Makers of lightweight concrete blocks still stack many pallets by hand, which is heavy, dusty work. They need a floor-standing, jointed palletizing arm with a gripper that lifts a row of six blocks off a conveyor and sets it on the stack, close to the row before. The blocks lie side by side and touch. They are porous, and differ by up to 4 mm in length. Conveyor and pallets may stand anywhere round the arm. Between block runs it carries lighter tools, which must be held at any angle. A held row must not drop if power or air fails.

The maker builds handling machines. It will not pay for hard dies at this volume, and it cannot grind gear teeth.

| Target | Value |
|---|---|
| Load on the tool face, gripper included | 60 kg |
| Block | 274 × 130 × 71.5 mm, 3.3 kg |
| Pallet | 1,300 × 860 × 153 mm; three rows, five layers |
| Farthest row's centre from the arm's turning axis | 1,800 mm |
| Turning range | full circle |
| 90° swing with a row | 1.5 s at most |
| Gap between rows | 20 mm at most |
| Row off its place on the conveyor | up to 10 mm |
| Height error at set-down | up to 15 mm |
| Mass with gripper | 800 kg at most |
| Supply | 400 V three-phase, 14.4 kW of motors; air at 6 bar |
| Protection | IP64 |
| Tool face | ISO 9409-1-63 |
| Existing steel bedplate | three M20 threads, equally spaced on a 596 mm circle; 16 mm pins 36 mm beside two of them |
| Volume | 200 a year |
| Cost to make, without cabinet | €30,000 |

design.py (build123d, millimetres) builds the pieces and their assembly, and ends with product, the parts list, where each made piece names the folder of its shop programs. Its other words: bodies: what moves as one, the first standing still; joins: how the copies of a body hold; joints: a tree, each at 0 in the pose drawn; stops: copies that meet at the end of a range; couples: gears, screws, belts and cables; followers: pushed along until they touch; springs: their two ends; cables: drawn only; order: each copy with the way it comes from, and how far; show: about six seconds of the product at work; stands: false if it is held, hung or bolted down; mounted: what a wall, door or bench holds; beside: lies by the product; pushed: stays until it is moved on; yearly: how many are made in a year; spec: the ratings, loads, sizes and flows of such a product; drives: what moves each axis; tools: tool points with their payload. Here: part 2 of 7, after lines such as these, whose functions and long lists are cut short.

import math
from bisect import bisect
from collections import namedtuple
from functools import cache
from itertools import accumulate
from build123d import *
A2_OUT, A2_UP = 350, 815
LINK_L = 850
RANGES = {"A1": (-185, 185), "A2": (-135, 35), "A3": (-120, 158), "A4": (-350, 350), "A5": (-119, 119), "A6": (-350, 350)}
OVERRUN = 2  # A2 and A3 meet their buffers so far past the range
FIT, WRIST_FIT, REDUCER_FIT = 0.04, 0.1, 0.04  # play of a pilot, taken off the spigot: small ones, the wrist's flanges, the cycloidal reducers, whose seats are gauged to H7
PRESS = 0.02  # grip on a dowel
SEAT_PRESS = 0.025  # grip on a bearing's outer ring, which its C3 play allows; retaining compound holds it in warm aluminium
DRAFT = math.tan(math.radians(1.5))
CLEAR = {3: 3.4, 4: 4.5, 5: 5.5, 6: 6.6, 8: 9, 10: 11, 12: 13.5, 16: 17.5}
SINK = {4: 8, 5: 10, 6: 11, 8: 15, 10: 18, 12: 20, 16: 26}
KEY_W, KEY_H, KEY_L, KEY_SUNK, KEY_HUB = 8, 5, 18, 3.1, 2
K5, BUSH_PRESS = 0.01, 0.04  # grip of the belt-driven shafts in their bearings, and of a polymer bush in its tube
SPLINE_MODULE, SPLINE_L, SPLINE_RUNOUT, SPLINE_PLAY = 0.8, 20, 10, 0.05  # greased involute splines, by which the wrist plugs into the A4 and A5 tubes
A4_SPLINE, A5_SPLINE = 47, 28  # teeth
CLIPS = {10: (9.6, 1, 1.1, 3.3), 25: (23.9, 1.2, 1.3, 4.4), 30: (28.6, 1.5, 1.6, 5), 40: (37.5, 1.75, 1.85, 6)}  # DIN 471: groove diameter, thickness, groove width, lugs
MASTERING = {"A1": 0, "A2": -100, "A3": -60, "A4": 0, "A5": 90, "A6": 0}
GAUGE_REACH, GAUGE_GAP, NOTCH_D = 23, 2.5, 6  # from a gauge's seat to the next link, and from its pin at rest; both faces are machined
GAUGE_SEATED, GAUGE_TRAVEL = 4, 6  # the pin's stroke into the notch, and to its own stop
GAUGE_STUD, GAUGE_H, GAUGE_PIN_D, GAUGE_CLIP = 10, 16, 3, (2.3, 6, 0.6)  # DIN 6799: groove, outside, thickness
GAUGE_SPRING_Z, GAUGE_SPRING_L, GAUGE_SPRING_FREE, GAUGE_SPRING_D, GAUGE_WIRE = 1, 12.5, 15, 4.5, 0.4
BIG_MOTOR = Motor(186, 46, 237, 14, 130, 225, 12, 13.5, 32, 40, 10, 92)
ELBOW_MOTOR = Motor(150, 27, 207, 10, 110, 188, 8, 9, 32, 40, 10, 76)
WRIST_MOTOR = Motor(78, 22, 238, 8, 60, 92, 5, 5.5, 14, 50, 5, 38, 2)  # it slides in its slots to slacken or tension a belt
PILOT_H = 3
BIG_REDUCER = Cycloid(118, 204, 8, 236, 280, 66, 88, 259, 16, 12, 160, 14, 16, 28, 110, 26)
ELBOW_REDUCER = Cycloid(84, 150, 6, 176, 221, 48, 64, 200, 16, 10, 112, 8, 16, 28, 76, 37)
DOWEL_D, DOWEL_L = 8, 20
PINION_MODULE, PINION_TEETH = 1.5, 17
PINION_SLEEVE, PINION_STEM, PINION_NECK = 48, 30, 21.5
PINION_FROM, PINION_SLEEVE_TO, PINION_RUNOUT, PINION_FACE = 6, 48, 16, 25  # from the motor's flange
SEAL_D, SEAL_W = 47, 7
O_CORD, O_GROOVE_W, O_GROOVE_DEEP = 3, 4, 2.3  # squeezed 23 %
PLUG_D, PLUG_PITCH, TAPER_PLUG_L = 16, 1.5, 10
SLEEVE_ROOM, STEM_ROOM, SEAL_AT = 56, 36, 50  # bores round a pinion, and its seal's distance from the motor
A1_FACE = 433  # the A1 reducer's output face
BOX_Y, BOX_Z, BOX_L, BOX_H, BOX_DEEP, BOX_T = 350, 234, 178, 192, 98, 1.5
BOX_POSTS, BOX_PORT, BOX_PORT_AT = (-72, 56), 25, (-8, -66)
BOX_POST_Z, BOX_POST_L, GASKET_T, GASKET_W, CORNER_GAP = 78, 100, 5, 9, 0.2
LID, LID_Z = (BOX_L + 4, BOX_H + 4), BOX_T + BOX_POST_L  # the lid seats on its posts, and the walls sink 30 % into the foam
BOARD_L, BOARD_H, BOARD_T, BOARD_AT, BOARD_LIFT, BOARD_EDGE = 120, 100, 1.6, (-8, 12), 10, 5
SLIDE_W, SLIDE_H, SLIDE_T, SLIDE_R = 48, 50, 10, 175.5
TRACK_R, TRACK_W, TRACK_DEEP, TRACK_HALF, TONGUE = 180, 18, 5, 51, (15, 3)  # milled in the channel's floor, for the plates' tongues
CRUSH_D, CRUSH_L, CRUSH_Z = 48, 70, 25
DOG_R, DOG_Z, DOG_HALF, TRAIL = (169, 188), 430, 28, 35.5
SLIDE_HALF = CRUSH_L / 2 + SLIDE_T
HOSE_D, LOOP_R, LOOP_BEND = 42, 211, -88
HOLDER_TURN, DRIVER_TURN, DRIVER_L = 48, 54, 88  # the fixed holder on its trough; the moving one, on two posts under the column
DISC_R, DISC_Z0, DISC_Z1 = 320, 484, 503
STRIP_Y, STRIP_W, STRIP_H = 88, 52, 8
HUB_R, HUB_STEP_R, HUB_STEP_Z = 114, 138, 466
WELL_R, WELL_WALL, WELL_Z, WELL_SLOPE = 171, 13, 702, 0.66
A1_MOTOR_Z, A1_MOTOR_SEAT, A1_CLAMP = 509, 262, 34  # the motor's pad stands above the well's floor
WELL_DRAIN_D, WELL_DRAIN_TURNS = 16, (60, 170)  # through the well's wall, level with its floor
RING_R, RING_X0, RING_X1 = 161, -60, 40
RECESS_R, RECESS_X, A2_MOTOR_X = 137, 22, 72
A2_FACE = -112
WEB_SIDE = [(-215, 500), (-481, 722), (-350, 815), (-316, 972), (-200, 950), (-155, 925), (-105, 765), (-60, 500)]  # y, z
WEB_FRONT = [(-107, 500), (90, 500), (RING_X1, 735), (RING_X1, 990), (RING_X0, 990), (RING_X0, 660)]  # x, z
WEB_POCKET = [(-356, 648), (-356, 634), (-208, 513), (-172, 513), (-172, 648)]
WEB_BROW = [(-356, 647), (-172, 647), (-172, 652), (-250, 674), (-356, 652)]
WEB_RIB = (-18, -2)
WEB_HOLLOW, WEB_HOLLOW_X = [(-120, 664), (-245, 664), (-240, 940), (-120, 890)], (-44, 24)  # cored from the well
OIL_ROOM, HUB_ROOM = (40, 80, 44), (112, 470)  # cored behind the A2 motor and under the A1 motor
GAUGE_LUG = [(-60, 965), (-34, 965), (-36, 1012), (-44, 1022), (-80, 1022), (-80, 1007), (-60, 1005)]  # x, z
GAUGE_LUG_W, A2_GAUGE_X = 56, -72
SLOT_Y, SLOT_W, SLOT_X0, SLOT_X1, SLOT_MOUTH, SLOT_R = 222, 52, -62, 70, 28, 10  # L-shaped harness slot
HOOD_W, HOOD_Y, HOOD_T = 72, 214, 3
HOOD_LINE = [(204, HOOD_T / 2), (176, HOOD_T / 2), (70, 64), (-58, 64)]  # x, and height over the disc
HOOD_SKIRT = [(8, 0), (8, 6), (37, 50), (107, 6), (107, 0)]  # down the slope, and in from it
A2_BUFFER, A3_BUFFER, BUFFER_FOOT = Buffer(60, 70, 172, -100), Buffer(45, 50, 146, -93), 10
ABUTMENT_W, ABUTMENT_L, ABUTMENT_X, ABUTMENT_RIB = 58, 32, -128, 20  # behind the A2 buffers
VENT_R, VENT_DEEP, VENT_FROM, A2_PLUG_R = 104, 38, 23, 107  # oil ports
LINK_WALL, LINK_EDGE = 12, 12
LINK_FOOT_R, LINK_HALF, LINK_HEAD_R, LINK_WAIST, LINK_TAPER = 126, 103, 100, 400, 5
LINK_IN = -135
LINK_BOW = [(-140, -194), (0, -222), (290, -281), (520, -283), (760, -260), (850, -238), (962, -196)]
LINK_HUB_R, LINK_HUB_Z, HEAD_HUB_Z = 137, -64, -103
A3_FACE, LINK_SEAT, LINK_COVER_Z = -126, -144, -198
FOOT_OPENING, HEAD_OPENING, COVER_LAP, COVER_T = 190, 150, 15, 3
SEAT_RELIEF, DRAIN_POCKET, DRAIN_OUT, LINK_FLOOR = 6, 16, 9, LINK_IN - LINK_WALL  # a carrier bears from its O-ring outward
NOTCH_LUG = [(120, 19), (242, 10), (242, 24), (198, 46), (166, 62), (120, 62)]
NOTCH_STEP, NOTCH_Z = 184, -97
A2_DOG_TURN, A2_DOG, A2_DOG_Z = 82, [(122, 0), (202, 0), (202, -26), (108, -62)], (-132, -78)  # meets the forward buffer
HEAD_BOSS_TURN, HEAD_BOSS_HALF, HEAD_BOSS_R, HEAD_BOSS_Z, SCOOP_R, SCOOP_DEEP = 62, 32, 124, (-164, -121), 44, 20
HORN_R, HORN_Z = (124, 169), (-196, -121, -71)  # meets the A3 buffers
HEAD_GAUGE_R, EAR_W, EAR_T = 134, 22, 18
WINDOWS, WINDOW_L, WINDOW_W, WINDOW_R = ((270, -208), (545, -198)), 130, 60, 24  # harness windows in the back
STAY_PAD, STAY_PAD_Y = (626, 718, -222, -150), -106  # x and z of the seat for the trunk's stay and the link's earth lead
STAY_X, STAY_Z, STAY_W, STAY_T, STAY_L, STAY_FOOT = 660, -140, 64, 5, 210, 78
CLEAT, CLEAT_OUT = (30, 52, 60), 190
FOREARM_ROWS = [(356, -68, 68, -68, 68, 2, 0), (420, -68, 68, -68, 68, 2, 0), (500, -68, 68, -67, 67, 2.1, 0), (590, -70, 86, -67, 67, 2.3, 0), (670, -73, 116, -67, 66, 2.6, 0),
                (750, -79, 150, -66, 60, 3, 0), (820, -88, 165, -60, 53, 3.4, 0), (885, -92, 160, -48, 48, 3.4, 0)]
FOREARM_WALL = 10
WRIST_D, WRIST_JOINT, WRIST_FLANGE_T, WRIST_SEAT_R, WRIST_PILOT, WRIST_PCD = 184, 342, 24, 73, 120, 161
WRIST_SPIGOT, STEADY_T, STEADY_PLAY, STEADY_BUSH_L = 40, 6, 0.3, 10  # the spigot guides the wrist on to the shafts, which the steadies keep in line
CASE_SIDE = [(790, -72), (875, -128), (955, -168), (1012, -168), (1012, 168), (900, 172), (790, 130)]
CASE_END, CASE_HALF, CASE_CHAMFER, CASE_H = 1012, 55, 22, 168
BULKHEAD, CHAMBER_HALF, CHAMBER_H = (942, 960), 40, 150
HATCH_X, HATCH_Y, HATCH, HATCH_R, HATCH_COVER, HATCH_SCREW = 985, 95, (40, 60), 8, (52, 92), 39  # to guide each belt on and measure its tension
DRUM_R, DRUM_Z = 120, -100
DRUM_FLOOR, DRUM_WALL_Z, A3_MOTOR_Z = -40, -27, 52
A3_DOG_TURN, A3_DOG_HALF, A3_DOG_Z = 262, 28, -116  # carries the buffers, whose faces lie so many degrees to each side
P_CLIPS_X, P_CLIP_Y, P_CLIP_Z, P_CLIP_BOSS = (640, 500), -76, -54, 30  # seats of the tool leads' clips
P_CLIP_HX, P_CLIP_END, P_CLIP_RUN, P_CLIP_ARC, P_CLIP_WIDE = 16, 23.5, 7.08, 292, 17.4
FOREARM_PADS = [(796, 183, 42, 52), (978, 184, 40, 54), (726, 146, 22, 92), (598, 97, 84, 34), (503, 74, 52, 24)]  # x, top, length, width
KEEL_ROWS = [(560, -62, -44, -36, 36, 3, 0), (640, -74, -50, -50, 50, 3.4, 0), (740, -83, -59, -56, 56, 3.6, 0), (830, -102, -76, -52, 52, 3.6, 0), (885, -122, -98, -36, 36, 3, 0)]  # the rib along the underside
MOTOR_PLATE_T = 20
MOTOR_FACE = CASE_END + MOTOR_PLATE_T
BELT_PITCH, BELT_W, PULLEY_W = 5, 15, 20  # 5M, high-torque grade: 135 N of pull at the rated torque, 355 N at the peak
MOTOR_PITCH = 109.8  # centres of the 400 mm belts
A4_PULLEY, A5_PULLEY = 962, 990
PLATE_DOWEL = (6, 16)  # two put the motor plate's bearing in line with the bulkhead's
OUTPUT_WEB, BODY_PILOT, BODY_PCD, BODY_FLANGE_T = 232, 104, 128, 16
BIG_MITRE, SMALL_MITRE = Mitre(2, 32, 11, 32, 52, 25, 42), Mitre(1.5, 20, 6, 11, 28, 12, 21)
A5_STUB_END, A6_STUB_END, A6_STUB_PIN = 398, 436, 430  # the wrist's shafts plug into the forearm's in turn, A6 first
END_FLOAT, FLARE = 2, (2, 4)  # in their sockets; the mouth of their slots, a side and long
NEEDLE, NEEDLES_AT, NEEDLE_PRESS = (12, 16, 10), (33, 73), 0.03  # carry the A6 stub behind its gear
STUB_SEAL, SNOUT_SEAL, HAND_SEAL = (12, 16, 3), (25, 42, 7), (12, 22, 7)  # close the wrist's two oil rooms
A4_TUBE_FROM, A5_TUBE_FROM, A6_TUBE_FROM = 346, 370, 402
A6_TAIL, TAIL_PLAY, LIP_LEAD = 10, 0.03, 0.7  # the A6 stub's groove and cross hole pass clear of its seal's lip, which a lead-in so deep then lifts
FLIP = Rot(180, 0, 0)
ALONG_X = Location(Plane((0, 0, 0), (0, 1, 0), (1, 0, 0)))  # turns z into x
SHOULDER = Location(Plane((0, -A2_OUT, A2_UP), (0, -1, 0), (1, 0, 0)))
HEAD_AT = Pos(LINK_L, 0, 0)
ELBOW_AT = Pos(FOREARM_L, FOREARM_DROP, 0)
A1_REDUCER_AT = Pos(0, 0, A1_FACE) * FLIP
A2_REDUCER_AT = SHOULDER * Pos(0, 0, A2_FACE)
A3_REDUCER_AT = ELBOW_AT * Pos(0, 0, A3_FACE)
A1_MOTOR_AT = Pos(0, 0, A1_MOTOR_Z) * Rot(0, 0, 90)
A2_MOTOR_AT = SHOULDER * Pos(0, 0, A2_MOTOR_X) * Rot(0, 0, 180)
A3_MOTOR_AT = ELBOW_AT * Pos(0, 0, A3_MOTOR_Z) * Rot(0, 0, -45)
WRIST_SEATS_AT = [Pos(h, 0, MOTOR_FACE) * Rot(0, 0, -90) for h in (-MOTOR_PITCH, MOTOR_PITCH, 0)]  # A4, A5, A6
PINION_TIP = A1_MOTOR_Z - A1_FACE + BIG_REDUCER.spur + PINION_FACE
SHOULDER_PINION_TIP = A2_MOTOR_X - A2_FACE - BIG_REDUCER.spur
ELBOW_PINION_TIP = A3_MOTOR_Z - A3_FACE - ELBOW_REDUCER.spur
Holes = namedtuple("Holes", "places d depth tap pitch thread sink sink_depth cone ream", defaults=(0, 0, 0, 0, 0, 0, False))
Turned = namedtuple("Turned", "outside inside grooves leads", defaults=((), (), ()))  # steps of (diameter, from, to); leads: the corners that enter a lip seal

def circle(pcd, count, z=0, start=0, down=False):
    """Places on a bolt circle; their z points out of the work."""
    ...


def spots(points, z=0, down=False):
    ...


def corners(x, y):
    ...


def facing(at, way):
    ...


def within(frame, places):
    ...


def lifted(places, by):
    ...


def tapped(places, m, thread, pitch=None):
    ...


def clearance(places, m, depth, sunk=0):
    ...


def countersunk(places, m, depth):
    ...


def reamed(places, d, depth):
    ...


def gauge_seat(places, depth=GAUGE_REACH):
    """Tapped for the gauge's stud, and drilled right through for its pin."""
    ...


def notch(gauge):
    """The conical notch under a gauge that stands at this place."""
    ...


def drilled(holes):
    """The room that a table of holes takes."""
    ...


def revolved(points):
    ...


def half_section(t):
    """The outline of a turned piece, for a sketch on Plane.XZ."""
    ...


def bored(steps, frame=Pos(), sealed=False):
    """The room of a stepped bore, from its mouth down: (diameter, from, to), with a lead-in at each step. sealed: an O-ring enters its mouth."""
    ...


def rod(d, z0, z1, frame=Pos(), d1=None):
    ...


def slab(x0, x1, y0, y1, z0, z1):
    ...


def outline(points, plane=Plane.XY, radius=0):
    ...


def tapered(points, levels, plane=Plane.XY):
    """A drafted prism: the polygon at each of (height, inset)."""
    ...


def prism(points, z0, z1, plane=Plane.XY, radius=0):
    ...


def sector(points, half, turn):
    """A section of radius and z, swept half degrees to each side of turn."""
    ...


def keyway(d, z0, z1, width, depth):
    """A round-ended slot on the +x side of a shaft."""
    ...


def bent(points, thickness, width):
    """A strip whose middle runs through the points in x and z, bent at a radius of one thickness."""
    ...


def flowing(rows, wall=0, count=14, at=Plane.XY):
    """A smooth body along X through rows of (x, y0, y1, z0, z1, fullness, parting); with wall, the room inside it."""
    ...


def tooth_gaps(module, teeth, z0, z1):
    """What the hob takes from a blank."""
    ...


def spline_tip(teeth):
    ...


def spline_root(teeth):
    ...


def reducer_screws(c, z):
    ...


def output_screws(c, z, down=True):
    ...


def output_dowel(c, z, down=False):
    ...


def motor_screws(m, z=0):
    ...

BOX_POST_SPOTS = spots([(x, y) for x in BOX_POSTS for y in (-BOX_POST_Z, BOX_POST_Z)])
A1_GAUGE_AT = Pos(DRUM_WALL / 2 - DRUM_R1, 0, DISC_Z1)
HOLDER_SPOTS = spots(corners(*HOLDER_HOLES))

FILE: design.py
BOARD_HOLES = [*corners(BOARD_L / 2 - BOARD_EDGE, BOARD_H / 2 - BOARD_EDGE), (0, 0)]
BOARD_SPOTS = within(Pos(*BOARD_AT), spots(BOARD_HOLES))
STANDOFF_D = 4.2
# What sits on the box's walls: the wall's way out, the place along it, height over the floor, the opening, and half the screws' distance
WALL_PARTS = {"data": ((1, 0), 2, 66, 24, 45), "service": ((0, 1), 42, 82, 14, 26), "vent": ((0, -1), 52, 82, 14, 18)}


def wall_place(name):
    (ux, uy), along, high, _, _ = WALL_PARTS[name]
    return Location(Plane((ux * BOX_L / 2 + abs(uy) * along, uy * BOX_H / 2 + abs(ux) * along, high), (abs(uy), abs(ux), 0), (ux, uy, 0)))


def wall_screws(name):
    return spots([(-WALL_PARTS[name][4], 0), (WALL_PARTS[name][4], 0)], down=True)


def make_box():
    """Folded, and welded up its corners; the beads are left out"""
    bend = 2 * BOX_T
    with BuildPart() as box:
        for turn, span, width in ((0, BOX_L, BOX_H), (90, BOX_H, BOX_L)):
            x = (span - BOX_T) / 2
            add(bent([(-x, BOX_DEEP), (-x, BOX_T / 2), (x, BOX_T / 2), (x, BOX_DEEP)], BOX_T, width - 2 * bend), rotation=(0, 0, turn))
            half = width / 2 - BOX_T - CORNER_GAP
            add([Rot(0, 0, turn + back) * slab(span / 2 - BOX_T, span / 2, -half, half, bend + BOX_T / 2, BOX_DEEP) for back in (0, 180)])
        for places, d in ((BOX_POST_SPOTS, CLEAR[6]), (BOARD_SPOTS, STANDOFF_D), (spots([BOX_PORT_AT]), BOX_PORT + 1)):
            with Locations(*places):
                Cylinder(d / 2, 4 * BOX_T, mode=Mode.SUBTRACT)
        for name, part in WALL_PARTS.items():
            with Locations(wall_place(name)):
                Cylinder(part[3] / 2, 4 * BOX_T, mode=Mode.SUBTRACT)
                with Locations(*wall_screws(name)):
                    Cylinder(CLEAR[4] / 2, 4 * BOX_T, mode=Mode.SUBTRACT)
    return box.part


def make_box_lid():
    with BuildPart() as lid:
        with BuildSketch():
            RectangleRounded(*LID, 3)
            with Locations(*BOX_POST_SPOTS):
                Circle(CLEAR[6] / 2, mode=Mode.SUBTRACT)
        extrude(amount=BOX_T)
    return lid.part


def make_box_gasket():
    with BuildPart() as gasket:
        with BuildSketch():
            RectangleRounded(*LID, 3)
            RectangleRounded(*(size - 2 * GASKET_W for size in LID), 3, mode=Mode.SUBTRACT)
        extrude(amount=GASKET_T)
    return gasket.part


def make_resolver_board():
    with BuildPart() as board:
        with BuildSketch():
            Rectangle(BOARD_L, BOARD_H)
            with Locations(*BOARD_HOLES):
                Circle(1.6, mode=Mode.SUBTRACT)
        extrude(amount=BOARD_T)
    return board.part


SLIDE_HOLES = [countersunk(spots([(0, CRUSH_Z)], SLIDE_T), 5, SLIDE_T)]
CRUSH = Turned([(CRUSH_D, 0, CRUSH_L)])
CRUSH_HOLES = [tapped([Pos(0, 0, CRUSH_L), FLIP], 5, 11.5)]


def make_slide_plate():
    with BuildPart() as plate:
        with BuildSketch():
            RectangleRounded(SLIDE_W, SLIDE_H, 3, align=(Align.CENTER, Align.MIN))
            RectangleRounded(TONGUE[0], 2 * TONGUE[1], 1)
        extrude(amount=SLIDE_T)
        add(drilled(SLIDE_HOLES), mode=Mode.SUBTRACT)
    return plate.part


def make_crush_buffer():
    with BuildPart() as buffer:
        revolve(half_section(CRUSH), Axis.Z)
        add(drilled(CRUSH_HOLES), mode=Mode.SUBTRACT)
    return buffer.part


# ================================================================ column
def pinion_bore(top, pilot, through):
    """The motor's pilot squeezes an O-ring on to the floor of its recess."""
    floor = top - PILOT_H - O_GROOVE_DEEP
    return [(pilot, top, floor), (SLEEVE_ROOM, floor, top - SEAL_AT), (SEAL_D, top - SEAL_AT, top - SEAL_AT - SEAL_W - 0.5), (STEM_ROOM, top - SEAL_AT - SEAL_W - 0.5, through)]


HUB_Z = A1_FACE - 4
A2_SEAT, A2_SUMP = A2_FACE + BIG_REDUCER.seat, A2_FACE + BIG_REDUCER.length + 2
A1_MOTOR_BORE = pinion_bore(A1_MOTOR_Z, BIG_MOTOR.pilot, A1_FACE)
A1_HUB_BORE = [(BIG_REDUCER.carrier, HUB_Z, A1_FACE)]
A2_MOTOR_BORE = pinion_bore(A2_MOTOR_X, BIG_MOTOR.pilot, A2_SUMP)
A2_BORE = [(BIG_REDUCER.body, A2_SEAT, A2_SUMP)]
A2_FLANGE_ROOM = BIG_REDUCER.flange + 6
HOOD_AT = Pos(0, HOOD_Y, DISC_Z1)
HOOD_SCREWS = spots([(191, -22), (191, 22)])
SPLITTER_AT = Rot(0, 0, 130) * Pos(236, 0, DISC_Z1)
SPLITTER_SCREWS = spots([(0, -52), (0, 52)])
(LUG_X0, LUG_Y0), (LUG_X1, LUG_Y1) = NOTCH_LUG[:2]
LUG_SLOPE = (LUG_Y1 - LUG_Y0) / (LUG_X1 - LUG_X0)
A2_STRIKERS = [Pos(A2_BUFFER.radius, LUG_Y0 + LUG_SLOPE * (A2_BUFFER.radius - LUG_X0), 0) * Rot(0, 0, math.degrees(math.atan(LUG_SLOPE))), Rot(0, 0, A2_DOG_TURN) * Pos(A2_BUFFER.radius, 0, 0)]  # on the link arm
A2_BUFFERS_AT = [SHOULDER * Rot(0, 0, limit + side * OVERRUN) * face * Location(Plane((0, side * A2_BUFFER.length, A2_BUFFER.z), (1, 0, 0), (0, -side, 0))) for side, limit, face in zip((-1, 1), RANGES["A2"], A2_STRIKERS)]
COLUMN_EARTH = SPLITTER_AT * Pos(70, 0, 0) * Rot(0, 0, 180)
A2_GAUGE_AT = Pos(A2_GAUGE_X, -A2_OUT, A2_UP + NOTCH_STEP + GAUGE_REACH)
A2_PLUGS = within(SHOULDER, spots([(0, -A2_PLUG_R), (0, A2_PLUG_R)], RECESS_X))  # fill and drain
A1_VENT = Pos(0, VENT_R, A1_MOTOR_Z)  # beside the motor; a slanting hole joins it to the oil room under the shaft seal
VENT_WAY = Vector(0, VENT_R - VENT_FROM, A1_MOTOR_Z - VENT_DEEP + 2 - A1_FACE)
STRIP_SPOTS = spots(corners(262, STRIP_Y), DISC_Z1 + STRIP_H)
RIB_SPOTS = [facing((WEB_RIB[1], y, z), (1, 0, 0)) for y, z in ((-300, 628), (-195, 630), (-197, 545))]
MOVING_HOLDER = Rot(0, 0, DRIVER_TURN) * Pos(LOOP_R, 0, DISC_Z0 - DRIVER_L) * FLIP
DRIVER_POSTS_AT = [MOVING_HOLDER * p * FLIP for p in HOLDER_SPOTS[1:3]]
WELL_DRAINS = [Rot(0, 0, turn) * facing((WELL_R + 1, 0, DISC_Z1 + WELL_DRAIN_D / 2 + 0.5), (1, 0, 0)) for turn in WELL_DRAIN_TURNS]
COLUMN_HOLES = [
    Holes(STRIP_SPOTS, 9, STRIP_H + DISC_Z1 - DISC_Z0 + 1),  # for the fork-lift pockets
    Holes(RIB_SPOTS, 8, WEB_RIB[1] - WEB_RIB[0] + 1),  # for cable ties
    clearance(within(A1_REDUCER_AT, output_screws(BIG_REDUCER, A1_FACE - A1_MOTOR_Z)), BIG_REDUCER.out_screw, A1_MOTOR_Z - A1_FACE, A1_MOTOR_Z - A1_FACE - A1_CLAMP),
    reamed(within(A1_REDUCER_AT, output_dowel(BIG_REDUCER, 0)), DOWEL_D, 13),
    tapped(within(A1_MOTOR_AT, motor_screws(BIG_MOTOR)), 12, 19),
    tapped(within(A2_MOTOR_AT, motor_screws(BIG_MOTOR)), 12, 19),
    tapped(within(A2_REDUCER_AT, reducer_screws(BIG_REDUCER, BIG_REDUCER.seat)), 12, 21),
    tapped(A2_PLUGS, PLUG_D, RECESS_X - A2_SUMP + 3, PLUG_PITCH)._replace(depth=RECESS_X - A2_SUMP + 6),
    tapped([A1_VENT], PLUG_D, 12, PLUG_PITCH)._replace(depth=VENT_DEEP),
    Holes([facing((0, VENT_FROM, A1_FACE), -VENT_WAY) * Pos(0, 0, 9)], 7, round(VENT_WAY.length) + 7),
    tapped(A2_BUFFERS_AT, 6, 13),
    gauge_seat([A1_GAUGE_AT, A2_GAUGE_AT]),
    tapped(within(HOOD_AT, HOOD_SCREWS) + within(SPLITTER_AT, SPLITTER_SCREWS) + [COLUMN_EARTH], 6, 12),
    Holes(WELL_DRAINS, WELL_DRAIN_D, WELL_WALL + 8),
    countersunk(lifted(DRIVER_POSTS_AT, DRIVER_L + DISC_Z1 - DISC_Z0), 6, DISC_Z1 - DISC_Z0),
]


def harness_slot(z0, z1):
    y0, y1 = SLOT_Y - SLOT_W / 2, SLOT_Y + SLOT_W / 2
    return prism([(SLOT_X0, y0), (SLOT_X1, y0), (SLOT_X1, y1), (SLOT_X0 + SLOT_MOUTH, y1), (SLOT_X0 + SLOT_MOUTH, DISC_R + 30), (SLOT_X0, DISC_R + 30)], z0, z1, radius=SLOT_R)


def well_top():
    return prism([(-200, WELL_Z + 200 * WELL_SLOPE), (200, WELL_Z - 200 * WELL_SLOPE), (200, 1100), (-200, 1100)], -200, 200, Plane.YZ)


def stop_dog():
    """The lug under the disc. Its flanks lie flat on the trailing stop."""
    turn = math.radians(DOG_HALF)
    flank = [((r * math.sin(turn) - SLIDE_HALF) / math.cos(turn), -r) for r in DOG_R]
    return tapered([*flank, *((-x, y) for x, y in flank[::-1])], [(DOG_Z, (DISC_Z0 - DOG_Z) * DRAFT), (DISC_Z0, 0)])


@cache
def column_disc():
    """Disc, hub and motor well: the round part of the column."""
    lean = (DISC_Z1 + STRIP_H - DISC_Z0) * DRAFT
    with BuildPart() as column:
        add(rod(2 * WELL_R, DISC_Z1, 840, d1=2 * WELL_R - 13))
        add(well_top(), mode=Mode.SUBTRACT)
        add(revolved([(0, HUB_Z), (HUB_R - 1, HUB_Z), (HUB_R, HUB_STEP_Z - 6), (HUB_R + 6, HUB_STEP_Z), (HUB_STEP_R - 1, HUB_STEP_Z), (HUB_STEP_R, DISC_Z0), (DISC_R + 9, DISC_Z0), (DISC_R + 9, DISC_Z1), (0, DISC_Z1)]))
        add(stop_dog())
        with Locations((0, -STRIP_Y), (0, STRIP_Y)):
            add(tapered(corners(DISC_R + 5, STRIP_W / 2), [(DISC_Z1, 0), (DISC_Z1 + STRIP_H, 1)]))
        add(revolved([(DISC_R, DISC_Z0), (DISC_R + 40, DISC_Z0), (DISC_R + 40, DISC_Z1 + STRIP_H), (DISC_R - lean, DISC_Z1 + STRIP_H)]), mode=Mode.SUBTRACT)
    return column.part


def well_room(top=1000):
    r = WELL_R - WELL_WALL
    return revolved([(0, DISC_Z1), (r - 6, DISC_Z1), (r, DISC_Z1 + 6), (r - 6, 840), (r - 6, top), (0, top)])


def abutments():
    """Behind each A2 buffer, with a rib from one to the other."""
    def plan(at, *points):
        return [tuple((at * Pos(x, 0, z)).position)[1:] for x, z in points]

    w, rib, back = ABUTMENT_W / 2, ABUTMENT_RIB / 2, 6 - ABUTMENT_L
    blocks = [plan(at, (-w, 0), (w, 0), (w, -ABUTMENT_L), (-w, -ABUTMENT_L)) for at in A2_BUFFERS_AT]
    tie = plan(A2_BUFFERS_AT[0], (-rib, back), (rib, back)) + plan(A2_BUFFERS_AT[1], (rib, back), (-rib, back))
    return [prism(points, ABUTMENT_X, WEB_HOLLOW_X[0] - 4, Plane.YZ) for points in (*blocks, tie)]


def web_hollow():
    return prism(WEB_HOLLOW, *WEB_HOLLOW_X, Plane.YZ, 6) - rod(2 * RING_R + 14, -99, 99, SHOULDER)


@cache
def column_casting():
    with BuildPart() as web:
        add(prism(WEB_SIDE, -120, 120, Plane.YZ))
        add(prism(WEB_FRONT, 0, 600, Plane.XZ), mode=Mode.INTERSECT)
        add(revolved([(0, RING_X0), (RING_R, RING_X0), (RING_R, RING_X1 - 5), (RING_R - 5, RING_X1), (0, RING_X1)]).moved(SHOULDER))
        add([prism(WEB_BROW, 20, 68, Plane.YZ), *abutments()])
        for x0, x1 in ((WEB_RIB[1], 120), (-120, WEB_RIB[0])):
            add(prism(WEB_POCKET, x0, x1, Plane.YZ, 5), mode=Mode.SUBTRACT)
        add(rod(2 * RECESS_R, RECESS_X, 100, SHOULDER), mode=Mode.SUBTRACT)
        add(rod(A2_FLANGE_ROOM, RING_X0, A2_SEAT, SHOULDER), mode=Mode.SUBTRACT)
        add(prism(corners(BIG_MOTOR.side / 2 + 1, BIG_MOTOR.side / 2 + 1), RECESS_X, A2_MOTOR_X, Plane(SHOULDER), 4))  # the motor's pedestal
        add(prism(GAUGE_LUG, A2_OUT - GAUGE_LUG_W / 2, A2_OUT + GAUGE_LUG_W / 2, Plane.XZ))
    with BuildPart() as column:
        add(column_disc())
        add(web.part)
        add([well_room(), web_hollow(), harness_slot(DISC_Z0, DISC_Z1)], mode=Mode.SUBTRACT)
        add(rod(A1_MOTOR_SEAT + 2, DISC_Z1, A1_MOTOR_Z, d1=A1_MOTOR_SEAT))
        add(rod(HUB_ROOM[0], HUB_ROOM[1], A1_MOTOR_Z), mode=Mode.SUBTRACT)
        add(rod(2 * OIL_ROOM[1], A2_SUMP, OIL_ROOM[2], SHOULDER) - rod(2 * OIL_ROOM[0], A2_SUMP, OIL_ROOM[2], SHOULDER), mode=Mode.SUBTRACT)
    return column.part


def make_column():
    with BuildPart() as column:
        add(column_casting())
        add([bored(A1_MOTOR_BORE), bored(A1_HUB_BORE), bored(A2_MOTOR_BORE, SHOULDER), bored(A2_BORE, SHOULDER, sealed=True)], mode=Mode.SUBTRACT)
        add(drilled(COLUMN_HOLES), mode=Mode.SUBTRACT)
    return column.part


def make_slot_cover():
    with BuildPart() as cover:
        add(bent(HOOD_LINE, HOOD_T, HOOD_W))
        (x0, z0), (x1, z1), edge = HOOD_LINE[2], HOOD_LINE[1], -HOOD_W / 2 - 1.5 * HOOD_T
        slope = Location(Plane((x0, 0, z0), (x1 - x0, 0, z1 - z0), (z0 - z1, 0, x1 - x0)))
        skirt = Rot(0, 0, 90) * bent([(0, 0), (edge, 0), (edge, -60)], HOOD_T, 300)
        add(slope * (skirt & prism([(u, -v if v else HOOD_T) for u, v in HOOD_SKIRT], 0, HOOD_W, Plane.XZ)))
        with Locations(*HOOD_SCREWS):
            Cylinder(CLEAR[6] / 2, 4 * HOOD_T, mode=Mode.SUBTRACT)
    return cover.part


def buffer_steps(b):
    return Turned([(b.d, 0, b.length)], [(CLEAR[6], 0, BUFFER_FOOT), (SINK[6], BUFFER_FOOT, b.length)])


GAUGE_CLIPS_Z = (-GAUGE_STUD - GAUGE_CLIP[2], GAUGE_SPRING_Z + GAUGE_SPRING_L)  # one keeps the pin in, the other bears on the spring
GAUGE_STOP, GAUGE_GROOVE = GAUGE_CLIPS_Z[1] - GAUGE_TRAVEL, 0.8
GAUGE = Turned([(8, -GAUGE_STUD, -2), (6, -2, 0), (13, 0, GAUGE_H)], [(GAUGE_PIN_D, -GAUGE_STUD, GAUGE_SPRING_Z), (5, GAUGE_SPRING_Z, GAUGE_STOP), (7, GAUGE_STOP, GAUGE_H)])
GAUGE_PIN = Turned([(GAUGE_PIN_D - FIT, GAUGE_GAP - GAUGE_REACH, GAUGE_H)], (), [(GAUGE_CLIP[0], z, z + GAUGE_GROOVE) for z in (-GAUGE_STUD - GAUGE_GROOVE, GAUGE_CLIPS_Z[1])])


def stop_buffer(b):
    with BuildPart() as buffer:
        revolve(half_section(Turned(buffer_steps(b).outside)), Axis.Z)
        add([bored([(CLEAR[6], 0, BUFFER_FOOT)]), bored([(SINK[6], b.length, BUFFER_FOOT)])], mode=Mode.SUBTRACT)
    return buffer.part


def make_a2_buffer():
    return stop_buffer(A2_BUFFER)


def make_zero_gauge():
    with BuildPart() as gauge:
        revolve(half_section(Turned(GAUGE.outside)), Axis.Z)
        add([rod(*step) for step in GAUGE.inside], mode=Mode.SUBTRACT)
    return gauge.part


def make_gauge_pin():
    with BuildPart() as pin:
        revolve(half_section(GAUGE_PIN), Axis.Z)
    return pin.part


def make_gauge_spring():
    with BuildPart() as spring:
        with BuildSketch():
            Circle(GAUGE_SPRING_D / 2)
            Circle(GAUGE_SPRING_D / 2 - GAUGE_WIRE, mode=Mode.SUBTRACT)
        extrude(amount=GAUGE_SPRING_L)
    return spring.part


def pinion_steps(tip):
    teeth_from, m = tip - PINION_FACE, BIG_MOTOR
    return Turned([(PINION_SLEEVE, PINION_FROM, PINION_SLEEVE_TO), (PINION_STEM, PINION_SLEEVE_TO, teeth_from - PINION_RUNOUT), (PINION_MODULE * (PINION_TEETH + 2), teeth_from - PINION_RUNOUT, tip)],
                  [(m.shaft, PINION_FROM, m.reach), (CLEAR[8], m.reach, tip)], [(PINION_NECK, teeth_from - PINION_RUNOUT, teeth_from)], [teeth_from - PINION_RUNOUT])


PINION_SLOT = (PINION_SLEEVE, -5, 37, BIG_MOTOR.key, 10)


def input_pinion(tip):
    with BuildPart() as pinion:
        revolve(half_section(pinion_steps(tip)), Axis.Z)
        add([tooth_gaps(PINION_MODULE, PINION_TEETH, tip - PINION_FACE, tip), keyway(*PINION_SLOT)], mode=Mode.SUBTRACT)
    return pinion.part


def make_input_pinion():
    return input_pinion(PINION_TIP)


def make_shoulder_pinion():
    return input_pinion(SHOULDER_PINION_TIP)


def make_elbow_pinion():
    return input_pinion(ELBOW_PINION_TIP)


# ================================================================ link arm
LINK_ENDS = [(Pos(), BIG_REDUCER, LINK_HUB_Z, A2_FACE, FOOT_OPENING), (HEAD_AT, ELBOW_REDUCER, HEAD_HUB_Z, A3_FACE, HEAD_OPENING)]
HEAD_GAUGE_AT = HEAD_AT * Rot(0, 0, 180 + A3_DOG_TURN + MASTERING["A3"]) * Pos(HEAD_GAUGE_R, 0, A3_DOG_Z - GAUGE_REACH) * FLIP
HORN_TURN, HORN_HALF = A3_DOG_TURN + sum(RANGES["A3"]) / 2, 180 - (RANGES["A3"][1] - RANGES["A3"][0]) / 2 - OVERRUN - A3_DOG_HALF
STAY_AT = Location(Plane((STAY_X, STAY_PAD_Y, STAY_Z), (0, 0, -1), (0, -1, 0)))
STAY_SCREWS = spots([(24, -16), (64, 16)])
CLEAT_AT = Location(Plane((0, 0, CLEAT_OUT), (0, 0, 1), (-1, 0, 0)))  # on the stay
CLEAT_SCREWS = spots([(0, -18), (0, 18)])
LINK_EARTH = Location(Plane((STAY_PAD[1] - 12, STAY_PAD_Y, STAY_PAD[2] + 22), (0, 0, -1), (0, -1, 0)))


def cover_screws(opening, z=0, down=False):
    return circle(opening + COVER_LAP, 6, z, 0, down)


# The drains show a leaking O-ring
LINK_DRAINS = [at * circle(c.out_pcd + 2 * DRAIN_OUT, c.out_screws, face - SEAT_RELIEF, 180 / c.out_screws)[k * c.out_screws // 4 + 1] for at, c, _, face, _ in LINK_ENDS for k in range(4)]
LINK_HOLES = [Holes(LINK_DRAINS, 8, A2_FACE - LINK_SEAT), gauge_seat([HEAD_GAUGE_AT])] + [h for at, c, _, face, opening in LINK_ENDS for h in (
    clearance(within(at, output_screws(c, LINK_FLOOR)), c.out_screw, face - LINK_FLOOR, LINK_SEAT - LINK_FLOOR),
    reamed(within(at, output_dowel(c, face)), DOWEL_D, 12),
    tapped(within(at, cover_screws(opening, LINK_COVER_Z, True)), 5, 9))]
LINK_HOLES += [tapped(within(STAY_AT, STAY_SCREWS), 8, 22), tapped([LINK_EARTH], 6, 10), notch((SHOULDER * Rot(0, 0, MASTERING["A2"])).inverse() * A2_GAUGE_AT)]


def link_plan(by):
    r0, half, r1 = LINK_FOOT_R - by, LINK_HALF - by, LINK_HEAD_R - by
    lean = math.radians(LINK_TAPER)
    foot = (r0 * math.sin(lean), r0 * math.cos(lean))
    with BuildSketch(Plane.XY.offset(-300)) as plan:
        with BuildLine():
            ThreePointArc(foot, (-r0, 0), (foot[0], -foot[1]))
            ThreePointArc((LINK_L, r1), (LINK_L + r1, 0), (LINK_L, -r1))
            for side in (-1, 1):
                Spline((foot[0], side * foot[1]), (LINK_WAIST, side * half), (LINK_L, side * r1), tangents=[(math.cos(lean), -side * math.sin(lean)), (1, 0)])
        make_face()
    return plan.sketch


def link_side(by, lean):
    """The bowed side view, drafted both ways from the parting."""
    with BuildPart() as side:
        for y in (-140, 0, 140):
            shift = by + lean * abs(y)
            with BuildSketch(Plane.XZ.offset(y)):
                with BuildLine():
                    Spline(*[(x, z + shift) for x, z in LINK_BOW])
                    Polyline((LINK_BOW[0][0], LINK_BOW[0][1] + shift), (LINK_BOW[0][0], LINK_IN - shift), (LINK_BOW[-1][0], LINK_IN - shift), (LINK_BOW[-1][0], LINK_BOW[-1][1] + shift))
                make_face()
        loft(ruled=True)
    return side.part


@cache
def link_beam():
    with BuildPart() as beam:
        extrude(link_plan(0), 200)
        add(link_side(0, DRAFT), mode=Mode.INTERSECT)
        rim = [e for e in beam.edges() if e.bounding_box().size.X > 20 and abs((e @ 0.5).Y) > 1]
        fillet(rim, LINK_EDGE)
    return beam.part


def head_boss():
    """On the head's rim, scooped out between two cheeks."""
    (z0, z1), inner = HEAD_BOSS_Z, LINK_HEAD_R - 8
    with BuildPart() as boss:
        add(sector([(inner, z0 - 14), (HEAD_BOSS_R, z0), (HEAD_BOSS_R, z1), (inner, z1)], HEAD_BOSS_HALF, 0))
        add(rod(2 * SCOOP_R, z0 - 20, z1 - LINK_WALL, Pos(HEAD_BOSS_R - SCOOP_DEEP + SCOOP_R, 0, 0)), mode=Mode.SUBTRACT)
    return boss.part.moved(HEAD_AT * Rot(0, 0, HEAD_BOSS_TURN))


def stop_horn():
    """Its flanks lie flat on the A3 buffers."""
    (r0, r1), (foot, knee, tip), root, spread = HORN_R, HORN_Z, LINK_HEAD_R - 9, math.tan(math.radians(HORN_HALF))
    with BuildPart() as horn:
        add(tapered([(root, -root * spread), (r1, -r1 * spread), (r1, r1 * spread), (root, root * spread)], [(z, (z - A3_BUFFER.z) * DRAFT) for z in (foot, tip)]))
        add(prism([(root, foot), (LINK_HEAD_R, foot), (r1 - 3, knee - 16), (r1 - 3, tip), (r0, tip), (r0, knee + 14), (root, knee + 14)], -r1, r1, Plane.XZ), mode=Mode.INTERSECT)
    return horn.part.moved(HEAD_AT * Rot(0, 0, HORN_TURN))


@cache
def link_skin():
    x0, x1, z0, z1 = STAY_PAD
    with BuildPart() as link:
        add(link_beam())
        add(revolved([(0, LINK_HUB_Z), (LINK_HUB_R, LINK_HUB_Z), (LINK_HUB_R, A2_FACE), (LINK_FOOT_R - 4, LINK_IN - 16), (0, LINK_IN - 16)]))
        add(rod(2 * LINK_HEAD_R - 2, LINK_IN - 16, HEAD_HUB_Z, HEAD_AT))
        add(prism(NOTCH_LUG, LINK_IN - 6, NOTCH_Z))  # the lug with the A2 notch, which meets the rear buffer
        add(prism(NOTCH_LUG, NOTCH_Z, LINK_HUB_Z - 2) & rod(2 * NOTCH_STEP, -200, 0))
        add(prism(A2_DOG, *A2_DOG_Z), rotation=(0, 0, A2_DOG_TURN))
        add([head_boss(), stop_horn()])
        add([rod(EAR_W, -EAR_T, 0, HEAD_GAUGE_AT), HEAD_GAUGE_AT * slab(LINK_HEAD_R - 8 - HEAD_GAUGE_R, 0, -EAR_W / 2, EAR_W / 2, -EAR_T, 0)])
        add(tapered([(x0, z0), (x1, z0), (x1, z1), (x0, z1)], [(LINK_HEAD_R - 6, -1), (-STAY_PAD_Y, 0)], Plane.XZ))
    return link.part


def link_window(x, z, y0=-150):
    return prism([(x + u, z + v) for u, v in corners(WINDOW_L / 2, WINDOW_W / 2)], 70, -y0, Plane.XZ, WINDOW_R)


@cache
def link_room():
    with BuildPart() as room:
        extrude(link_plan(LINK_WALL), 200)
        add(link_side(LINK_WALL, 0), mode=Mode.INTERSECT)
        for at, _, _, _, opening in LINK_ENDS:  # a collar round each opening
            add(rod(opening + 2 * COVER_LAP + 20, -300, LINK_COVER_Z + 14, at), mode=Mode.SUBTRACT)
    return room.part


def link_bores(c, hub, face):
    return [(c.body + 4, hub, face + 4), (c.carrier, face + 4, face)]

def make_link_arm():
    with BuildPart() as link:
        add(link_skin())
        add(link_room(), mode=Mode.SUBTRACT)
        for at, c, hub, face, opening in LINK_ENDS:
            add([bored(link_bores(c, hub, face), at), rod(c.seal - 8, face - SEAT_RELIEF, face, at)], mode=Mode.SUBTRACT)
            add([rod(opening, -300, LINK_COVER_Z + 20, at), rod(opening + 2 * COVER_LAP + 2, -300, LINK_COVER_Z, at)], mode=Mode.SUBTRACT)
        add([link_window(*w) for w in WINDOWS] + [rod(DRAIN_POCKET, 0, SEAT_RELIEF, at) for at in LINK_DRAINS], mode=Mode.SUBTRACT)
        add(drilled(LINK_HOLES), mode=Mode.SUBTRACT)
    return link.part


def link_cover(opening):
    with BuildPart() as cover:
        with BuildSketch():
            Circle(opening / 2 + COVER_LAP - 1)
            with Locations(*cover_screws(opening)):
                Circle(CLEAR[5] / 2, mode=Mode.SUBTRACT)
        extrude(amount=COVER_T)
    return cover.part


def make_shoulder_cover():
    return link_cover(FOOT_OPENING)


def make_elbow_cover():
    return link_cover(HEAD_OPENING)


def make_a3_buffer():
    return stop_buffer(A3_BUFFER)


STAY_HOLES = [tapped(within(CLEAT_AT, CLEAT_SCREWS), 6, STAY_T + 2)]


def make_trunk_stay():
    with BuildPart() as stay:
        add(bent([(STAY_FOOT, STAY_T / 2), (STAY_T / 2, STAY_T / 2), (STAY_T / 2, STAY_L)], STAY_T, STAY_W))
        with Locations(*STAY_SCREWS):
            Cylinder(CLEAR[8] / 2, 4 * STAY_T, mode=Mode.SUBTRACT)
        add(drilled(STAY_HOLES), mode=Mode.SUBTRACT)
    return stay.part


# ================================================================ forearm
A3_SEAT = A3_FACE + ELBOW_REDUCER.seat
A3_FLANGE_ROOM = ELBOW_REDUCER.flange + 3
A3_BORE = [(ELBOW_REDUCER.body, A3_SEAT, DRUM_FLOOR), (SEAL_D, DRUM_FLOOR, DRUM_FLOOR + SEAL_W + 0.5), (STEM_ROOM, DRUM_FLOOR + SEAL_W + 0.5, DRUM_WALL_Z)]
A3_PAD_Z, A3_PAD_HALF = A3_MOTOR_Z - 20, ELBOW_MOTOR.side / 2 + 3
A3_MOTOR_BORE = [(ELBOW_MOTOR.pilot, A3_MOTOR_Z, A3_MOTOR_Z - PILOT_H - 1), (SLEEVE_ROOM, A3_MOTOR_Z - PILOT_H - 1, A3_PAD_Z)]
NOSE_BORE = [(WRIST_PILOT, WRIST_JOINT, WRIST_JOINT + WRIST_SPIGOT + STEADY_T + 0.5)]
BULKHEAD_BORE = [(62 - SEAT_PRESS, BULKHEAD[1], BULKHEAD[1] - 12), (54, BULKHEAD[1] - 12, BULKHEAD[0])]
CASE_SCREWS = [(h, side * (CASE_HALF + CHAMBER_HALF) / 2) for h in (-134, -55, 55, 134) for side in (-1, 1)]
CASE_DOWELS = [(0, side * (CASE_HALF + CHAMBER_HALF) / 2) for side in (-1, 1)]
WRIST_SCREWS = circle(WRIST_PCD, 8, WRIST_JOINT + WRIST_FLANGE_T, 22.5)
WRIST_DOWEL = circle(WRIST_PCD, 1, WRIST_JOINT, 180, True)
JUNCTION_AT = Location(Plane((1002, 0, -CASE_HALF), (0, -1, 0), (0, 0, -1)))
JUNCTION_SCREWS = spots([(-30, 0), (30, 0)])
HATCHES_AT = spots([(HATCH_X, -HATCH_Y), (HATCH_X, HATCH_Y)], -CASE_HALF, True)
HATCH_SCREWS = spots([(0, -HATCH_SCREW), (0, HATCH_SCREW)])
A3_DOG_AT = ELBOW_AT * Rot(0, 0, A3_DOG_TURN)
A3_BUFFERS_AT = [A3_DOG_AT * Rot(0, 0, side * A3_DOG_HALF) * Location(Plane((A3_BUFFER.radius, -side * A3_BUFFER.length, A3_BUFFER.z), (1, 0, 0), (0, side, -DRAFT))) for side in (-1, 1)]
A3_PLUG = ELBOW_AT * Rot(0, 0, 90) * facing((DRUM_R + 1, 0, DRUM_FLOOR - 7), (1, 0, 0))  # turned up it fills, turned down it drains; so do the wrist's two
FOREARM_EARTH = JUNCTION_AT * Pos(-30, 32, 0)
P_CLIPS_AT = [Location(Plane((x, P_CLIP_Y, P_CLIP_Z), (0, 1, 0), (0, 0, -1))) for x in P_CLIPS_X]
FOREARM_HOLES = [
    tapped(within(A3_REDUCER_AT, reducer_screws(ELBOW_REDUCER, ELBOW_REDUCER.seat)), ELBOW_REDUCER.screw, 22),
    tapped(within(A3_MOTOR_AT, motor_screws(ELBOW_MOTOR)), 8, 17),
    clearance(within(ALONG_X, WRIST_SCREWS), 8, WRIST_FLANGE_T),
    reamed(within(ALONG_X, WRIST_DOWEL), DOWEL_D, 13),
    tapped(within(ALONG_X, spots(CASE_SCREWS, CASE_END)), 6, 15),
    tapped([A3_PLUG], PLUG_D, 20, PLUG_PITCH)._replace(depth=38, sink=22, sink_depth=4),
    tapped([*within(JUNCTION_AT, JUNCTION_SCREWS), FOREARM_EARTH], 6, 10),
    tapped([at * Pos(P_CLIP_HX, 0, 0) for at in P_CLIPS_AT], 6, 16),
    tapped([facing((x, top, z), (0, 1, 0)) for x, top, _, _ in FOREARM_PADS[:2] for z in (-15, 15)], 6, 12),  # for extra loads
    tapped([at * p for at in HATCHES_AT for p in HATCH_SCREWS], 5, 10),
    tapped(A3_BUFFERS_AT, 6, 13),
    reamed(within(ALONG_X, spots(CASE_DOWELS, CASE_END)), PLATE_DOWEL[0] - PRESS, PLATE_DOWEL[1] / 2 + 2),
    notch(A3_DOG_AT * Pos(HEAD_GAUGE_R, 0, A3_DOG_Z - GAUGE_REACH) * FLIP),
]


def forearm_pad(x, top, length, width):
    """An oval boss on the back, crowned by the draft."""
    with BuildPart() as pad:
        with BuildSketch(Plane.XZ.offset(-top)):
            with Locations((x, 0)):
                Ellipse(length / 2, width / 2)
        extrude(amount=44)
        add(prism([(top, 0), (top + 2, -60), (top - 60 * DRAFT, -60)], x - 60, x + 60, Plane.YZ), mode=Mode.SUBTRACT)
        add(prism([(top, 0), (top + 2, 60), (top - 60 * DRAFT, 60)], x - 60, x + 60, Plane.YZ), mode=Mode.SUBTRACT)
    return pad.part


def buffer_dog():
    flank = [tuple(Vector(A3_BUFFER.radius + x, -A3_BUFFER.length).rotate(Axis.Z, A3_DOG_HALF))[:2] for x in (-A3_BUFFER.d / 2 - 1, A3_BUFFER.d / 2 + 1)]
    flank.insert(0, (DRUM_R - 6, flank[0][1]))
    return tapered([*flank, *((x, -y) for x, y in flank[::-1])], [(z, (A3_BUFFER.z - z) * DRAFT) for z in (A3_DOG_Z, 0)]).moved(A3_DOG_AT)


def belt_case(side, by=0):
    shoulder = CASE_HALF - CASE_CHAMFER
    half = [(shoulder - by / 2, by + shoulder * DRAFT), (CASE_HALF - by, by / 2 + CASE_CHAMFER)]
    return tapered(side, [(-z, step) for z, step in half[::-1]] + [(0, by)] + half)


@cache
def forearm_skin(end=CASE_END):
    r, back = WRIST_D / 2, WRIST_JOINT + WRIST_FLANGE_T
    with BuildPart() as arm:
        add(flowing(FOREARM_ROWS))
        add(flowing(KEEL_ROWS, count=10))
        add(belt_case([(x + 40 if x == CASE_END else x, y) for x, y in CASE_SIDE]))
        add(slab(end, end + 99, -200, 200, -99, 99), mode=Mode.SUBTRACT)
        add(revolved([(0, WRIST_JOINT), (r - 1, WRIST_JOINT), (r, WRIST_JOINT + 1), (r, back - 4), (r - 4, back), (WRIST_SEAT_R, back), (WRIST_SEAT_R, back + 5), (62, back + 13), (0, back + 13)]).moved(ALONG_X))
        add(revolved([(0, 0), (DRUM_R, 0), (DRUM_R - 2, DRUM_Z + 3), (DRUM_R - 4, DRUM_Z), (0, DRUM_Z)]).moved(ELBOW_AT))
        add(tapered(corners(A3_PAD_HALF, A3_PAD_HALF), [(-A3_MOTOR_Z, -1.5), (0, 0)]).moved(A3_MOTOR_AT))
        add(buffer_dog())
        add([rod(P_CLIP_BOSS + 3, P_CLIP_Z, 0, at * Pos(P_CLIP_HX - 3, 0, 0), P_CLIP_BOSS) for at in P_CLIPS_AT])
        add([forearm_pad(*pad) for pad in FOREARM_PADS])
    return arm.part


def belt_chamber(x1):
    return prism(corners(CHAMBER_H, CHAMBER_HALF), BULKHEAD[1], x1, Plane.YZ, 28)


@cache
def forearm_room():
    with BuildPart() as room:
        add(flowing([(WRIST_JOINT - 40, *FOREARM_ROWS[0][1:]), *FOREARM_ROWS[1:]], FOREARM_WALL))
        add(belt_case([(x + 40 if x == CASE_END else x, y) for x, y in CASE_SIDE], FOREARM_WALL + 4))
        add(slab(BULKHEAD[0], 1100, -200, 200, -99, 99), mode=Mode.SUBTRACT)
        add(rod(2 * DRUM_R - 24, -99, DRUM_WALL_Z, ELBOW_AT), mode=Mode.SUBTRACT)
        add(prism(corners(A3_PAD_HALF - 2, A3_PAD_HALF - 2), A3_PAD_Z - A3_MOTOR_Z, 40, Plane(A3_MOTOR_AT)), mode=Mode.SUBTRACT)
    return room.part


def make_forearm():
    with BuildPart() as arm:
        add(forearm_skin())
        add(forearm_room(), mode=Mode.SUBTRACT)
        add(belt_chamber(CASE_END + 1), mode=Mode.SUBTRACT)
        add(prism(corners(A3_PAD_HALF + 4, A3_PAD_HALF + 4), 0, 30, Plane(A3_MOTOR_AT), 9), mode=Mode.SUBTRACT)
        add(rod(A3_FLANGE_ROOM, DRUM_Z - 1, A3_SEAT, ELBOW_AT), mode=Mode.SUBTRACT)
        for steps, at in ((A3_BORE, ELBOW_AT), (A3_MOTOR_BORE, ELBOW_AT), (NOSE_BORE, ALONG_X), (BULKHEAD_BORE, ALONG_X)):
            add(bored(steps, at, sealed=steps is A3_BORE), mode=Mode.SUBTRACT)
        with BuildSketch(*map(Plane, HATCHES_AT)):
            RectangleRounded(*HATCH, HATCH_R)
        extrude(amount=CHAMBER_HALF - CASE_HALF - 2, mode=Mode.SUBTRACT)
        add(drilled(FOREARM_HOLES), mode=Mode.SUBTRACT)
    return arm.part


def make_hatch_cover():
    with BuildPart() as cover:
        with BuildSketch():
            RectangleRounded(*HATCH_COVER, HATCH_R)
            with Locations(*HATCH_SCREWS):
                Circle(CLEAR[5] / 2, mode=Mode.SUBTRACT)
        extrude(amount=COVER_T)
    return cover.part


MOTOR_PLATE_PLAN = [(x * h, y * w) for x, y, turn in ((1, -1, 1), (1, 1, -1), (-1, 1, 1), (-1, -1, -1)) for h, w in [(CASE_H - CASE_CHAMFER, CASE_HALF), (CASE_H - 1, CASE_HALF - CASE_CHAMFER)][::turn]]
MOTOR_BORE = [(WRIST_MOTOR.pilot + 2 * WRIST_MOTOR.slide + 1, MOTOR_FACE, CASE_END)]  # the play lets a motor slide to tension its belt
CENTRE_BORE = [(WRIST_MOTOR.pilot, MOTOR_FACE, MOTOR_FACE - PILOT_H - 1), (36, MOTOR_FACE - PILOT_H - 1, CASE_END + 7)]
CENTRE_SEAT = [(42 - SEAT_PRESS, CASE_END, CASE_END + 7)]
MOTOR_PLATE_HOLES = [clearance(spots(CASE_SCREWS, MOTOR_FACE), 6, MOTOR_PLATE_T, 8), tapped([at * p for at in WRIST_SEATS_AT for p in motor_screws(WRIST_MOTOR)], 5, 13),
                     reamed(spots(CASE_DOWELS, CASE_END, True), PLATE_DOWEL[0], PLATE_DOWEL[1] / 2 + 2)]


def make_motor_plate():
    with BuildPart() as plate:
        extrude(outline(MOTOR_PLATE_PLAN, Plane.XY.offset(CASE_END)), MOTOR_PLATE_T, dir=(0, 0, 1))
        add([bored(MOTOR_BORE, Pos(h, 0, 0)) for h in (-MOTOR_PITCH, MOTOR_PITCH)] + [bored(CENTRE_BORE), bored(CENTRE_SEAT)], mode=Mode.SUBTRACT)
        add(drilled(MOTOR_PLATE_HOLES), mode=Mode.SUBTRACT)
    return plate.part


# ---------------------------------------------------------------- the three concentric drive shafts
def clip_groove(d, z, way):
    """A circlip's groove, whose side next to the held part lies at z."""
    return (CLIPS[d][0], *sorted((z, z + way * CLIPS[d][2])))


def key_seat(d, z):
    return (d, z, z + KEY_L, KEY_W, KEY_SUNK)


A4_KEY, A5_KEY, MITRE_KEY = A4_PULLEY + 1, A5_PULLEY + 1, BIG_MITRE.front + 1
A4_TEETH, A5_TEETH = (A4_TUBE_FROM, A4_TUBE_FROM + SPLINE_L), (A5_STUB_END - SPLINE_L, A5_STUB_END)  # the splines' stations
A4_NECK, A5_NECK, A4_TUBE_END = A4_TEETH[1] + SPLINE_RUNOUT, A5_TEETH[0] - SPLINE_RUNOUT, A4_PULLEY + PULLEY_W + 5
A4_TUBE = Turned([(spline_tip(A4_SPLINE), A4_TUBE_FROM, A4_NECK), (40 + K5, A4_NECK, A4_TUBE_END)], [(32, A4_TUBE_FROM, A4_TUBE_END)],
                 [(spline_root(A4_SPLINE), A4_TEETH[1], A4_NECK), clip_groove(40, BULKHEAD[1] - 12, -1), clip_groove(40, A4_PULLEY + PULLEY_W, 1)])
A5_SOCKET = (A5_TEETH[0] - END_FLOAT, A5_STUB_END + END_FLOAT)
A5_RELIEF = (spline_tip(A5_SPLINE) + 0.6, A5_SOCKET[1], A5_SOCKET[1] + 3)  # takes the broach's chips
A5_TUBE = Turned([(30 + K5, A5_TUBE_FROM, CASE_END + 7)], [(A5_RELIEF[0], A5_TUBE_FROM, A5_SOCKET[0]), (22, A5_SOCKET[0], CASE_END + 7)], [clip_groove(30, A5_PULLEY, -1)])
A6_TUBE = Turned([(20, A6_TUBE_FROM, MOTOR_FACE - PILOT_H - 1)],
                 [(A6_TAIL + TAIL_PLAY, A6_TUBE_FROM, A6_STUB_END + END_FLOAT), (9, A6_STUB_END + END_FLOAT, MOTOR_FACE - WRIST_MOTOR.reach), (WRIST_MOTOR.shaft, MOTOR_FACE - WRIST_MOTOR.reach, MOTOR_FACE - PILOT_H - 1)])
STUB_SEAL_END = NEEDLES_AT[1] + NEEDLE[2] + 1 + STUB_SEAL[2]
# The ball bearing at its nose has play all round, and takes only the A6 gear's thrust
A5_STUB = Turned([(25, SMALL_MITRE.back, A5_NECK), (spline_tip(A5_SPLINE), A5_NECK, A5_STUB_END)],
                 [(18.1, SMALL_MITRE.back, SMALL_MITRE.back + 4), (NEEDLE[1] - NEEDLE_PRESS, SMALL_MITRE.back + 4, STUB_SEAL_END), (13.5, STUB_SEAL_END, A5_STUB_END - 4), (15, A5_STUB_END - 4, A5_STUB_END)],
                 [clip_groove(25, BIG_MITRE.front, -1), clip_groove(25, OUTPUT_WEB + 4, 1), (spline_root(A5_SPLINE), A5_NECK, A5_TEETH[0])], [SMALL_MITRE.back])
STUB_SPACER = (A6_TAIL + 0.1, 12, 1)  # keeps the circlip off the bearing's outer ring
A6_STUB = Turned([(12, SMALL_MITRE.front, A5_STUB_END - 5), (A6_TAIL, A5_STUB_END - 5, A6_STUB_END)], (), [clip_groove(A6_TAIL, A5_STUB_END + STUB_SPACER[2], 1)], [A5_STUB_END - 5])
STEADY = Turned([(WRIST_PILOT + 0.1, NOSE_BORE[0][2] - STEADY_T, NOSE_BORE[0][2])], [(40 + STEADY_PLAY, NOSE_BORE[0][2] - STEADY_T, NOSE_BORE[0][2])])
